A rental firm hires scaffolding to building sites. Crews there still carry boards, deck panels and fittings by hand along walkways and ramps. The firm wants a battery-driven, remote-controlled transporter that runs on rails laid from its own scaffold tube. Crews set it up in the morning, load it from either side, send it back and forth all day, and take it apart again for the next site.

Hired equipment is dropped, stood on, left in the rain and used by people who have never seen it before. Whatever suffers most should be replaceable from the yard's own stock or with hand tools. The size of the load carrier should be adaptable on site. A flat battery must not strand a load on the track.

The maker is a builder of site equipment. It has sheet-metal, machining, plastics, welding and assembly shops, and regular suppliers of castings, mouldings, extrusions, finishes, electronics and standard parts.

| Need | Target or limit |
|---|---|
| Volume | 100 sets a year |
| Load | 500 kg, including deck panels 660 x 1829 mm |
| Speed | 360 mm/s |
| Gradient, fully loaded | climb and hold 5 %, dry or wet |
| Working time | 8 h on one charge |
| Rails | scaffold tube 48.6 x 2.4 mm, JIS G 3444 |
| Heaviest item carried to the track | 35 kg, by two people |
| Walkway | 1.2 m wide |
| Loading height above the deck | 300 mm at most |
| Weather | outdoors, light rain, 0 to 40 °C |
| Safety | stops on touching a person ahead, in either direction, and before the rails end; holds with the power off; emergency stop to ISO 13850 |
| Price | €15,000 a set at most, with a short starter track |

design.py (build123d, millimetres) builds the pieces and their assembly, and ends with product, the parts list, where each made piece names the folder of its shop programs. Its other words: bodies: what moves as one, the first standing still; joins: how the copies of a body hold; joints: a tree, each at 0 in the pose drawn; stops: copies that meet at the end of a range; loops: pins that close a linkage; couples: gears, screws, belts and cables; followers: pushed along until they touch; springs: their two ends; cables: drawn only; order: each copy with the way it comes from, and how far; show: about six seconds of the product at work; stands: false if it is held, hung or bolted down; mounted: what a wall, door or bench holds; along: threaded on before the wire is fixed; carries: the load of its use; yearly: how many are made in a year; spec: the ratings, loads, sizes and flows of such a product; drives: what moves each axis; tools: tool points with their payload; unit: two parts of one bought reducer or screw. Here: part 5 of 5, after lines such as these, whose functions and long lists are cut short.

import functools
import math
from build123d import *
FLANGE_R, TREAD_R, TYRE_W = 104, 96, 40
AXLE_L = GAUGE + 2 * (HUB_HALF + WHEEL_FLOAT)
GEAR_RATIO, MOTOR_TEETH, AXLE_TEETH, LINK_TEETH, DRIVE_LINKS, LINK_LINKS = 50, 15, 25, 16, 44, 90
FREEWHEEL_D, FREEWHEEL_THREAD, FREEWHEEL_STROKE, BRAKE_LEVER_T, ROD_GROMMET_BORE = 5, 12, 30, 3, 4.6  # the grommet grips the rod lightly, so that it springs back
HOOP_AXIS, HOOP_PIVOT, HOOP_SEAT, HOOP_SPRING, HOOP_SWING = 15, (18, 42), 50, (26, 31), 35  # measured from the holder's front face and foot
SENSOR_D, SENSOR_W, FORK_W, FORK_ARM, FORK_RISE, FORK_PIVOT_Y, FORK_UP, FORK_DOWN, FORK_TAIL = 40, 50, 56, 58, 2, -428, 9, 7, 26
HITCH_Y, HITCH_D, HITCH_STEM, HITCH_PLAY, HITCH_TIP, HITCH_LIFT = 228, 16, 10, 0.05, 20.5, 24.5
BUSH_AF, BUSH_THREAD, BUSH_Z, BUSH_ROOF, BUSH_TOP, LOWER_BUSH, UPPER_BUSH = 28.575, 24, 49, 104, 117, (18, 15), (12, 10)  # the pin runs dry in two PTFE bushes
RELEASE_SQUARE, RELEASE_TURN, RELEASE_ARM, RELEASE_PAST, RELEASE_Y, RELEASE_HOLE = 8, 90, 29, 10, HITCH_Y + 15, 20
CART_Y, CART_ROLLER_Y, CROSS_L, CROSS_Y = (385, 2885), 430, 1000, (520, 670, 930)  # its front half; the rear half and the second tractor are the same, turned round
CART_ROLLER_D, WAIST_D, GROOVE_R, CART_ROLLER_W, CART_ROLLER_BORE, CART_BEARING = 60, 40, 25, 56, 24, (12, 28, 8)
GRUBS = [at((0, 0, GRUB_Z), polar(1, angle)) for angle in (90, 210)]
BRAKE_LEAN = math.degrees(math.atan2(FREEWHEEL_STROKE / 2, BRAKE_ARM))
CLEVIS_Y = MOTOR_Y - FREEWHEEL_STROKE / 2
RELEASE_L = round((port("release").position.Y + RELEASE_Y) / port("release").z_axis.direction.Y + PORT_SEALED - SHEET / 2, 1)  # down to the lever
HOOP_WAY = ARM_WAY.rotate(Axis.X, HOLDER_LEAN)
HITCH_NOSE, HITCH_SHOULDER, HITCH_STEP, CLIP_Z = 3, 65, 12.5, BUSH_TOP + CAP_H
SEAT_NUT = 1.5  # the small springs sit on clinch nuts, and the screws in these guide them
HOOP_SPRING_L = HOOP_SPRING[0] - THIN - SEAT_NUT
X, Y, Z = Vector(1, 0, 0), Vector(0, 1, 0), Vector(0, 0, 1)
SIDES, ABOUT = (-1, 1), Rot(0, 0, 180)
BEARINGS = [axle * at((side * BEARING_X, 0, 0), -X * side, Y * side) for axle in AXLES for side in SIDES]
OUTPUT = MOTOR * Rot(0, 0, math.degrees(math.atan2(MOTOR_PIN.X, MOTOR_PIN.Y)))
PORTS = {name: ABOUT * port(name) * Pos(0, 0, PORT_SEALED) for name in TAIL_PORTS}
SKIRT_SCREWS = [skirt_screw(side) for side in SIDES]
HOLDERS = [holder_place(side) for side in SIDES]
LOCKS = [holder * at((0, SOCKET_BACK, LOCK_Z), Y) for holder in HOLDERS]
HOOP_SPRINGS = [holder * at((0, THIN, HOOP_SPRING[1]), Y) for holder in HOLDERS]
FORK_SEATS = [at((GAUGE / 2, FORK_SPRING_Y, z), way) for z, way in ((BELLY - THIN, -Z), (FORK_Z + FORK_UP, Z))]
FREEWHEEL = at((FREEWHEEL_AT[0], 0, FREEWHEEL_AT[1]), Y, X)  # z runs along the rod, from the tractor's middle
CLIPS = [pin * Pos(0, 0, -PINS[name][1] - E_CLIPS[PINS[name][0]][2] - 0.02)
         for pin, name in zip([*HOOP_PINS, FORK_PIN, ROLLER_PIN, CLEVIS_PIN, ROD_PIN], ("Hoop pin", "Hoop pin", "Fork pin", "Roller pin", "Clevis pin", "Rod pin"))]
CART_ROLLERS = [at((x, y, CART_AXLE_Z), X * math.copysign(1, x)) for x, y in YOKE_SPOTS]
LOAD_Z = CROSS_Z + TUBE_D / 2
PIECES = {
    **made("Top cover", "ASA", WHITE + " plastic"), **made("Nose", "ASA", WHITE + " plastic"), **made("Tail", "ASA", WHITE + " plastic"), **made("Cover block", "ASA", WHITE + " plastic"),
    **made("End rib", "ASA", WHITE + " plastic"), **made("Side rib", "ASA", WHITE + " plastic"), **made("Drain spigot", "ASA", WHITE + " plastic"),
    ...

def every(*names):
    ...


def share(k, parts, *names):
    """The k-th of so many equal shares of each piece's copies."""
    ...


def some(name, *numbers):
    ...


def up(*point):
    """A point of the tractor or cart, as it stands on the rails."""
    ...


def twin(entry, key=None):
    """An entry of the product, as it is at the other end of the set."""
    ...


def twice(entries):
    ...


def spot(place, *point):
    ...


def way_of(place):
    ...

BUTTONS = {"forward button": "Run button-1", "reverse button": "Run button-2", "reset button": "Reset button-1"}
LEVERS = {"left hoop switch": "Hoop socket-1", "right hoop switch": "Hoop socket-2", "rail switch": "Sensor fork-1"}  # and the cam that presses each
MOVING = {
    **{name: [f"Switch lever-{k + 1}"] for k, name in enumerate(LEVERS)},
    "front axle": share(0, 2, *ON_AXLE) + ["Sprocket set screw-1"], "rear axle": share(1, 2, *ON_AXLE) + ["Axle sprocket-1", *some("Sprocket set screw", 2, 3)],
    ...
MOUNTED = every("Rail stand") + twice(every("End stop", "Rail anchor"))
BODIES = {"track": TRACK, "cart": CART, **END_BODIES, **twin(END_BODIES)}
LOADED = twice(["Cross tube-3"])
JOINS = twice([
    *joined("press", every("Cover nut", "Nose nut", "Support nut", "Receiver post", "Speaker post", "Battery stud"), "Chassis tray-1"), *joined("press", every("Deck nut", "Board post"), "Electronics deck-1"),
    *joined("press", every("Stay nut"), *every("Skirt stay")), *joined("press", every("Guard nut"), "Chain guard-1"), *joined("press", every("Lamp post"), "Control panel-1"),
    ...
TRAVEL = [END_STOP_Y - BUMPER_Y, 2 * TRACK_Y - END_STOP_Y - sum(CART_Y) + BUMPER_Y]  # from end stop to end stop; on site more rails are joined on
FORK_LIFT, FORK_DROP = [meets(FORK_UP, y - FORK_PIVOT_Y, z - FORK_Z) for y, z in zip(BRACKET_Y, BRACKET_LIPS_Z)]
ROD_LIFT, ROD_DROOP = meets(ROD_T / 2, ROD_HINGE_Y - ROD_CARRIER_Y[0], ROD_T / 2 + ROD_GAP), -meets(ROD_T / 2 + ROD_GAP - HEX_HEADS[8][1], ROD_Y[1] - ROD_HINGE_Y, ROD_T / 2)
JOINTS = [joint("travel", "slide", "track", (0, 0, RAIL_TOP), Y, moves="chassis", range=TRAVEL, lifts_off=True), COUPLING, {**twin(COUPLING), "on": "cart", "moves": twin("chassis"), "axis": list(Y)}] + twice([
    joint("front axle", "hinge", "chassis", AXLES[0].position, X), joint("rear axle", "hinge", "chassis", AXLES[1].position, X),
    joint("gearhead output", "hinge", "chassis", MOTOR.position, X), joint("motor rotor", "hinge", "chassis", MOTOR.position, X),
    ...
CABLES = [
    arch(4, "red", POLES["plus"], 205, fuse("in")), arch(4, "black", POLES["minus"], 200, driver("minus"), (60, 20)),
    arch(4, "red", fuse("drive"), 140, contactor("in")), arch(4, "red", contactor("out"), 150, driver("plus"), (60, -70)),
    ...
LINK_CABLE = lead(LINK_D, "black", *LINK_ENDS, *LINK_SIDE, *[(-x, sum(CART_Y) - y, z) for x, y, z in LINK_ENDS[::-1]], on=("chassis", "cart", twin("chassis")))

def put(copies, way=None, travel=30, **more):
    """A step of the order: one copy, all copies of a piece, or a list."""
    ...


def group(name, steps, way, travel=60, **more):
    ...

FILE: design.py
def both(name, way, travel=30):
    """The first half of a piece's copies from the one side, the second from the other."""
    return [put(share(k, 2, name), way * side, travel) for k, side in enumerate(SIDES)]


def side_steps(k):
    side, bearings = SIDES[k], (k, k + 2)
    steps = [put(("Left side plate-1", "Right side plate-1")[k]), put(f"Side nut-{k + 1}", -X * side), put(f"Side screw-{k + 1}", X * side)]
    for n in bearings:
        unit_steps = [put(share(n, 4, "Bearing housing", "Bearing outer ring", "Bearing inner ring")),  # the set screws come in the unit, and are tightened through the belly
                      *[put(screw, way_of(BEARINGS[n] * grub), 12) for screw, grub in zip(share(n, 4, "Bearing set screw"), GRUBS)]]
        steps += [*group(f"bearing {n + 1}", unit_steps, -X * side), put(share(n, 4, "Bearing bolt"), X * side), put(share(n, 4, "Bearing nut"), -X * side)]
    return [*steps, *group(f"stay {k + 1}", [put(f"Skirt stay-{k + 1}"), put(f"Stay nut-{k + 1}", -way_of(SKIRT_SCREWS[k]), 5)], X * side), put(share(k, 2, "Stay rivet"), X * side)]


def axle_steps(k):
    hubs = [("Axle sprocket-1", 3)] * k + [(f"Link sprocket-{k + 1}", k + 1)]
    return [put(f"Axle-{k + 1}"), put(f"Sprocket key-{k + 1}", Z), *[step for hub, n in hubs for step in (put(hub, X, 150), put(f"Sprocket set screw-{n}", Z))]]


def wheel_steps(k):
    out = X * SIDES[k % 2]
    steps = [put(f"Wheel hub-{k + 1}"), put(f"Wheel core-{k + 1}", out, 50),  # the core comes moulded on its hub
             put(f"Tyre-{k + 1}", out, 50), put(f"Flange ring-{2 * k + 1}", -out), put(f"Flange ring-{2 * k + 2}", out),
             put(share(k, 4, "Wheel bolt"), out, 60), put(share(k, 4, "Wheel nut"), -out), put(f"Axle seal-{k + 1}", -out)]
    return [put(f"Wheel key-{k + 1}", Z), *group(f"wheel {k + 1}", steps, out, 80), put(f"Axle washer-{k + 1}", out), put(f"Axle screw-{k + 1}", out)]


def switch_steps(k, way, out):
    return [put(share(k, 3, "Sensor switch", "Switch lever"), way), put(f"Nut plate-{k + 1}", way), put(share(k, 3, "Switch screw"), out)]


def holder_steps(k):
    n, out, back = k + 1, X * SIDES[k], way_of(HOOP_SPRINGS[k])
    socket = [put(f"Hoop socket-{n}"), put(f"Socket insert-{n}", back)]
    steps = [*group(f"holder {n}", [put(f"Hoop holder-{n}"), put(f"Spring nut-{n}", back)], None), put(f"Holder saddle-{n}", -out), put(f"Lead grommet-{n}", -out), put(f"Spring screw-{n}", -back),
             put(f"Hoop spring-{n}", back), *group(f"socket {n}", socket, back, 40), put(f"Hoop pin-{n}", out, 35), put(f"Pin clip-{n}", -CLIPS[k].y_axis.direction, 12), *switch_steps(k, -way_of(HOLDERS[k]), out)]
    return [*group(f"hoop root {n}", steps, out), put(share(k, 2, "Saddle bolt"), Z, 50)]


def roller_steps(k):
    out, n = way_of(CART_ROLLERS[k]), k + 1
    rings = lambda j: some("Roller outer ring", j) + some("Roller inner ring", j)
    roller = [put(f"Cart roller-{n}"), put(rings(2 * n), -out), put(rings(2 * n - 1), out), put(f"Roller sleeve-{n}", out, 70), put(f"Thrust ring-{2 * n}", -out), put(f"Thrust ring-{2 * n - 1}", out)]
    return [put(f"Roller yoke-{n}"), put(f"Half clamp-{n}", Z), put(f"Clamp bolt-{n}", -Z, 70), put(share(k, 2, "Yoke pin"), -Z, 70), *group(f"roller {n}", roller, -Z), put(f"Roller bolt-{n}", out, 100), put(f"Roller nut-{n}", -out)]


PANEL_STEPS = [put("Control panel"), put("Lamp post", Z), put("Light pipe", Z), put("Stop disc", Z), put("Button seal", Z), put(every("Emergency stop body", "Emergency stop head"), Z, 45),
               *[put([f"Button body-{k + 1}", copy], Z, 35) for k, copy in enumerate(BUTTONS.values())], put("Button nut", -Z, 40), put("Lamp board", -Z), put("Lamp board screw", -Z)]
COVER_STEPS = [put("Top cover"), put("Cover block", -Z), put("Drain spigot", -Z), put("End rib", -Z), put("Side rib", -Z), put("Handle seal", -Z), put("Lead clip-3", -Z), put("Handle beam", -Z), put("Handle", Z), put("Handle screw", -Z), put("Light gasket", Z),
               put(every("Signal light base", "Signal light lens", "Signal light LEDs", "Signal light cap"), Z), put("Light screw", -Z), put("Panel gasket", Z), *group("panel", PANEL_STEPS, Z), put("Panel screw", Z), put("Panel nut", -Z)]
FORK_STEPS = [put("Sensor fork"), put("Spring nut-4", Z), put("Spring screw-4", -Z), put("Sensor roller", -Y), put("Roller pin", X, 65), put("Pin clip-4", -CLIPS[3].y_axis.direction, 12)]
HEAD_STEPS = [put("Carrier bar"), put("Carrier sleeve", -Z, 35), put("Support plate", -Z), put("Carrier bolt", Z, 50), put("Carrier nut", -Z), put("Carrier grommet", -Z), put("Lead clip-1", -Z),
              put(every("Bumper rail", "Bumper strip", "Bumper cap"), -Y), put("Bumper screw", Y, 45), *both("Carrier plug", X), *holder_steps(0), *holder_steps(1),
              *group("sensor bracket", [put("Sensor bracket"), put("Spring nut-3", -Z), put("Spring screw-3", Z)], -Z), put("Saddle nut", -Z), put("Lead grommet-3", Y),
              put("Fork spring", -Z), *group("fork", FORK_STEPS, -Z), put("Fork washer", -Z), put("Fork pin", X, 70), put("Pin clip-3", -CLIPS[2].y_axis.direction, 12), *switch_steps(2, Y, X)]
FITTINGS = {"link": ("Socket seal-1", "Link socket", "Socket nut-1"), "charge": ("Socket seal-2", "Charge socket", "Socket nut-2"), "switch": ("Switch seal", every("Main switch", "Main button"), "Switch nut"),
            "release": ("Socket seal-3", every("Release body", "Release handle"), "Socket nut-3")}
TAIL_STEPS = [put("Tail"), *[put(copies, way_of(PORTS[name]) * way, RELEASE_L + 10) for name, parts in FITTINGS.items() for copies, way in zip(parts, (1, 1, -1))], put("Socket cap", way_of(PORTS["charge"])),
              put("Tail bush", way_of(PORTS["freewheel"]))]
HITCH_STEPS = [*group("hitch plate", [put("Hitch plate"), put("Hitch plate nut", Z)], Z), *group("hitch bush", [put("Hitch bush"), put("Lower pin bush", -Z), put("Upper pin bush", Z)], -Z, 70), put("Hitch nut", Z, 60),
               put("Hitch spring", -Z, 60), put("Hitch pin", -Z, 90), put("Hitch cap", Z, 35), put("Hitch clip", -Y, 20),
               *group("drawbar", [put("Coupling rod"), put("Rod stop", X, 100)], -Z),
               put("Hitch socket", -Z), put("Hitch bolt", -Z)]
DECK_STEPS = [put("Electronics deck"), put("Deck nut", -Z), put("Board post", -Z), put(every("Motor driver", "Contactor", "Fuse holder"), Z), put("Deck screw", Z), put("Controller board", Z), put("Board screw", Z)]
MOTOR_STEPS = [put("Motor mount"), put("Mount nut", Z), put(every("Gearhead", "Output shaft", "Motor stator", "Motor rotor", "Brake", "Brake lever"), -X, 50), put("Gearhead screw", X), put("Motor sprocket", X),
               put("Sprocket set screw-4", OUTPUT.x_axis.direction), put("Clevis", Y), put("Clevis pin", X), put("Pin clip-5", -CLIPS[4].y_axis.direction, 12)]
TRACTOR_STEPS = [
    put("Chassis tray"), put("Cover nut", -Z), *both("Nose nut", -Y), put("Support nut", Z), put("Receiver post", Y), put("Speaker post", Y), put("Battery stud", -Z),
    put(["Wall grommet-1", "Twin grommet-1"], -Y), put(["Wall grommet-2", "Release grommet-1", "Rod grommet-1", *some("Twin grommet", 2, 3)], Y), put("Drain grommet", Z),
    put("Socket seal-4", Z), put("Head socket", Z), put("Socket nut-4", -Z), *HITCH_STEPS,
    *group("gearmotor", MOTOR_STEPS, X, 300), put("Mount washer", -Z), put("Mount bolt", -Z),
    *group("left side", side_steps(0), -X), *[step for k in range(2) for step in group(f"axle {k + 1}", axle_steps(k), X, AXLE_L)], *group("right side", side_steps(1), X, 90),
    put(every("Chassis rivet")[:8], -Z), put(every("Chassis rivet")[8:12], Z), put(every("Chassis rivet")[12:16], -Y), put(every("Chassis rivet")[16:], Y),
    put("Corner seal", in_place="poured"),  # laid from a cartridge
    put("Drive chain", in_place="wound"), put("Link chain", in_place="wound"),  # each is closed with its connecting link
    put("Tensioner washer-1", X), put("Tensioner bolt", X, 60), put("Tensioner washer-2", -X, 55), put("Tensioner spacer", -X, 55), put("Tensioner washer-3", -X, 35), put("Chain tensioner", -X, 35),
    put("Tensioner washer-4", -X), put("Tensioner nut", -X),
    *group("electronics", DECK_STEPS, Z, 180), put("Deck rivet", -Z), put("Drain pipe", Z, 190),
    put("Axle guard-1", path=[[0, 0, 65], [0, 25, 0], [0, 0, 120]]), put("Axle guard-2", Z, 180), put("Guard rivet", -Z), put("Lead clip-2", Z),
    *group("guard", [put("Chain guard"), put("Guard nut", -X)], None, path=[[-25, 0, 0], [0, 0, 90]]), put("Guard screw", X),
    *group("sensor head", HEAD_STEPS, -Z), put("Support bolt", -Z), put("Head plug", -Z),
    put("Speaker", -Y), put("Speaker screw", -Y), put("Radio receiver", -Y), put("Receiver screw", -Y), put("Nose", -Y, 50), *group("tail", TAIL_STEPS, way_of(PORTS["release"])), *both("Nose screw", Y, 15),
    *[put(name, path=[list(way_of(PORTS["release"]) * -off), [70, 0, 0], [0, 0, 25], [0, -60, 0], [0, 0, 100]]) for name, off in (("Release lever", 3), ("Release washer", 3), ("Release screw", 12))],
    put("Freewheel rod", Y, 260), put("Freewheel knob", Y, 15),
    *[step for k in range(4) for step in wheel_steps(k)],
    put("Battery tray", Z, 180), put("Battery pad-1", Z, 180), put("Battery", Z, 180), *group("strap", [put("Battery strap"), put("Battery pad-2", -Z)], Z, 180),
    put("Battery nut", Z), put("Lid seal", Z),
    *group("cover", COVER_STEPS, Z, 160), put("Cover screw", Z, 35), *[put(f"Skirt screw-{k + 1}", way_of(screw)) for k, screw in enumerate(SKIRT_SCREWS)],
    *group("bow", [put("Hoop"), put("Hoop arm", -HOOP_WAY)], way_of(HOLDERS[0]), 35), put("Thumb screw", way_of(LOCKS[0]), 15)]
HANGER_STEPS = twice([[put(f"Rod hanger-{k + 1}"), put(share(k + 1, 3, "Half clamp"), Z), put(share(k + 1, 3, "Clamp bolt"), -Z)] for k in range(2)])
LEFT_CLAMPS = every("Cross clamp")[::2] + twin(every("Cross clamp")[1::2])
CART_STEPS = [put("Long tube-1"), put(LEFT_CLAMPS, Y, 2400), put(twice(every("Cross tube")), X, 200), *[step for k, steps in enumerate(HANGER_STEPS) for step in group(f"hanger {k + 1}", steps, X, 620)],
              put(twin(LEFT_CLAMPS), X, 180), put("Long tube-2", Y, 2400),
              *twice([*[step for k in range(2) for step in group(f"roller clamp {k + 1}", roller_steps(k), -Y, 80)], put("Rod carrier", -Z), put("Rod bolt", -Z), put("Rod nut", Z, 20)])]
ORDER = [put(MOUNTED),
         *twice([*group("rails", [put("Rail joint"), put("Short rail", -Y, 160), put("Rail", Y, 160), put("Rail pin", X, 55)], Z), put("Anchor pin", X, 70)]),
         *twice(group("tractor", TRACTOR_STEPS, Z, 100)),
         *group("cart", CART_STEPS, Z, 100),
         *twice([put("Rod pin", X, 100), put("Rod clip", -CLIPS[5].y_axis.direction, 20), put("Link plug", way_of(PORTS["link"]))]),
         *[put(copy, Z, 100) for copy in every("Deck panel")]]


def rolled(travel, radius):
    """Degrees about +x that a wheel turns while it rolls so far along +y."""
    return round(-math.degrees(travel / radius), 3)


def run_to(travel):
    idlers = {"sensor roller": SENSOR_D / 2, "cart roller 1": WAIST_D / 2, "cart roller 2": WAIST_D / 2}
    turns = {name: rolled(way * travel, radius) for idler, radius in idlers.items() for name, way in ((idler, 1), (twin(idler), -1))}
    return {"move": {"travel": travel, **turns}, "seconds": 3, "steady": True}


GRIP = {"follows": "rear axle", "drive": "travel", "ratio": rolled(1, TREAD_R), "between": ["Tyre-3", "Rail-2"], "friction": True}

product = {
    "name": "Scaffold material transport robot: two battery tractors and a cart on pipe rails",
    "yearly": 100,
    "pieces": PIECES,
    "bodies": BODIES,
    "joins": JOINS,
    "joints": JOINTS,
    "stops": [*[{"joint": "travel", "at": end, "between": [f"Bumper strip-{k + 1}", f"End stop-{k + 1}"]} for k, end in enumerate(TRAVEL)], *twice([
        *[{"joint": "hoop", "at": end, "between": [copy, "Hoop holder-1"]} for end, copy in ((0, "Hoop arm-1"), (HOOP_SWING, "Hoop socket-1"))],
        *[{"joint": "rail sensor", "at": end, "between": ["Sensor fork-1", "Sensor bracket-1"]} for end in (-FORK_LIFT, FORK_DROP)],
        {"joint": "rod", "at": -ROD_LIFT, "between": ["Coupling rod-1", "Rod carrier-1"]}, {"joint": "rod", "at": ROD_DROOP, "between": ["Coupling rod-1", "Rod bolt-1"]},
        {"joint": "hitch pin", "at": 0, "between": ["Hitch cap-1", "Hitch bush-1"]}, {"joint": "hitch pin", "at": HITCH_LIFT, "between": ["Hitch pin-1", "Hitch bush-1"]}])],
    "loops": twice([{"between": ["brake lever", "freewheel"], "type": "slot", "at": up(spot(FREEWHEEL, 0, 0, CLEVIS_Y)), "axis": list(X), "along": list(Z.rotate(Axis.X, BRAKE_LEAN))}]),
    "couples": [GRIP, {**twin(GRIP), "ratio": -GRIP["ratio"]}, *twice([
        {"follows": "front axle", "drive": "rear axle", "ratio": 1, "between": ["Link sprocket-1", "Link sprocket-2"], "belt": "Link chain-1"},
        {"follows": "gearhead output", "drive": "rear axle", "ratio": round(AXLE_TEETH / MOTOR_TEETH, 4), "between": ["Motor sprocket-1", "Axle sprocket-1"], "belt": "Drive chain-1"},
        {"follows": "motor rotor", "drive": "gearhead output", "ratio": GEAR_RATIO, "between": ["Motor rotor-1", "Output shaft-1"], "unit": True}])],
    "followers": twice([{"joint": "rail sensor", "between": ["Sensor roller-1", "Rail-1", "Short rail-1"], "toward": 1},
                        {"joint": "hitch pin", "between": ["Hitch cap-1", "Release lever-1"], "toward": -1}, {"joint": "rod", "between": ["Coupling rod-1", "Hitch socket-1"], "toward": 1},
                        *[{"joint": name, "between": [*MOVING[name], cam], "toward": -1} for name, cam in LEVERS.items()]]),

    "springs": twice([*[{"copy": f"Hoop spring-{k + 1}", "from": ["chassis", up(spot(seat, 0, 0, SEAT_NUT))], "to": ["hoop", up(spot(seat, 0, 0, SEAT_NUT + HOOP_SPRING_L))]} for k, seat in enumerate(HOOP_SPRINGS)],
                      {"copy": "Fork spring-1", "from": ["chassis", up(spot(FORK_SEATS[0], 0, 0, SEAT_NUT))], "to": ["rail sensor", up(spot(FORK_SEATS[1], 0, 0, SEAT_NUT))]},
                      {"copy": "Hitch spring-1", "from": ["chassis", up(0, HITCH_Y, BUSH_ROOF)], "to": ["hitch pin", up(0, HITCH_Y, HITCH_SHOULDER)]}]),
    # each tractor: 0.4 N m * 50 * 0.75 * 25 / 15 * 0.95 / 0.096 m = 247 N at the treads; the driver's current limit allows 1.5 times that, but on dry tube the tyres slip at about 255 N, and so guard the gearhead
    "drives": twice([{"joint": "travel", "by": ["Motor stator-1", "Motor rotor-1"], "rated": 245, "peak": 370, "speed": 360, "brake": True}]),
    "tools": [{"on": LOADED[0], "at": up(0, CROSS_Y[2], LOAD_Z), "payload_kg": 500}],
    "carries": [{"on": LOADED, "newtons": 4900}],
    "stands": False,
    "mounted": MOUNTED,  # bolted to the deck
    "cables": [*twice(CABLES), LINK_CABLE],
    "order": ORDER,
    "show": [{"light": True, "seconds": 0.5}, run_to(-1080), run_to(0), {"move": {"hoop": HOOP_SWING, "release handle": RELEASE_TURN, "freewheel": FREEWHEEL_STROKE}, "seconds": 0.5},
             {"move": {"hoop": 0, "release handle": 0, "freewheel": 0}, "seconds": 0.5}],
    "spec": {"grams": 157000, "volts": 25.6, "watts": 90, "run_hours": 8, "use": "outdoor", "celsius": [0, 40]},
}
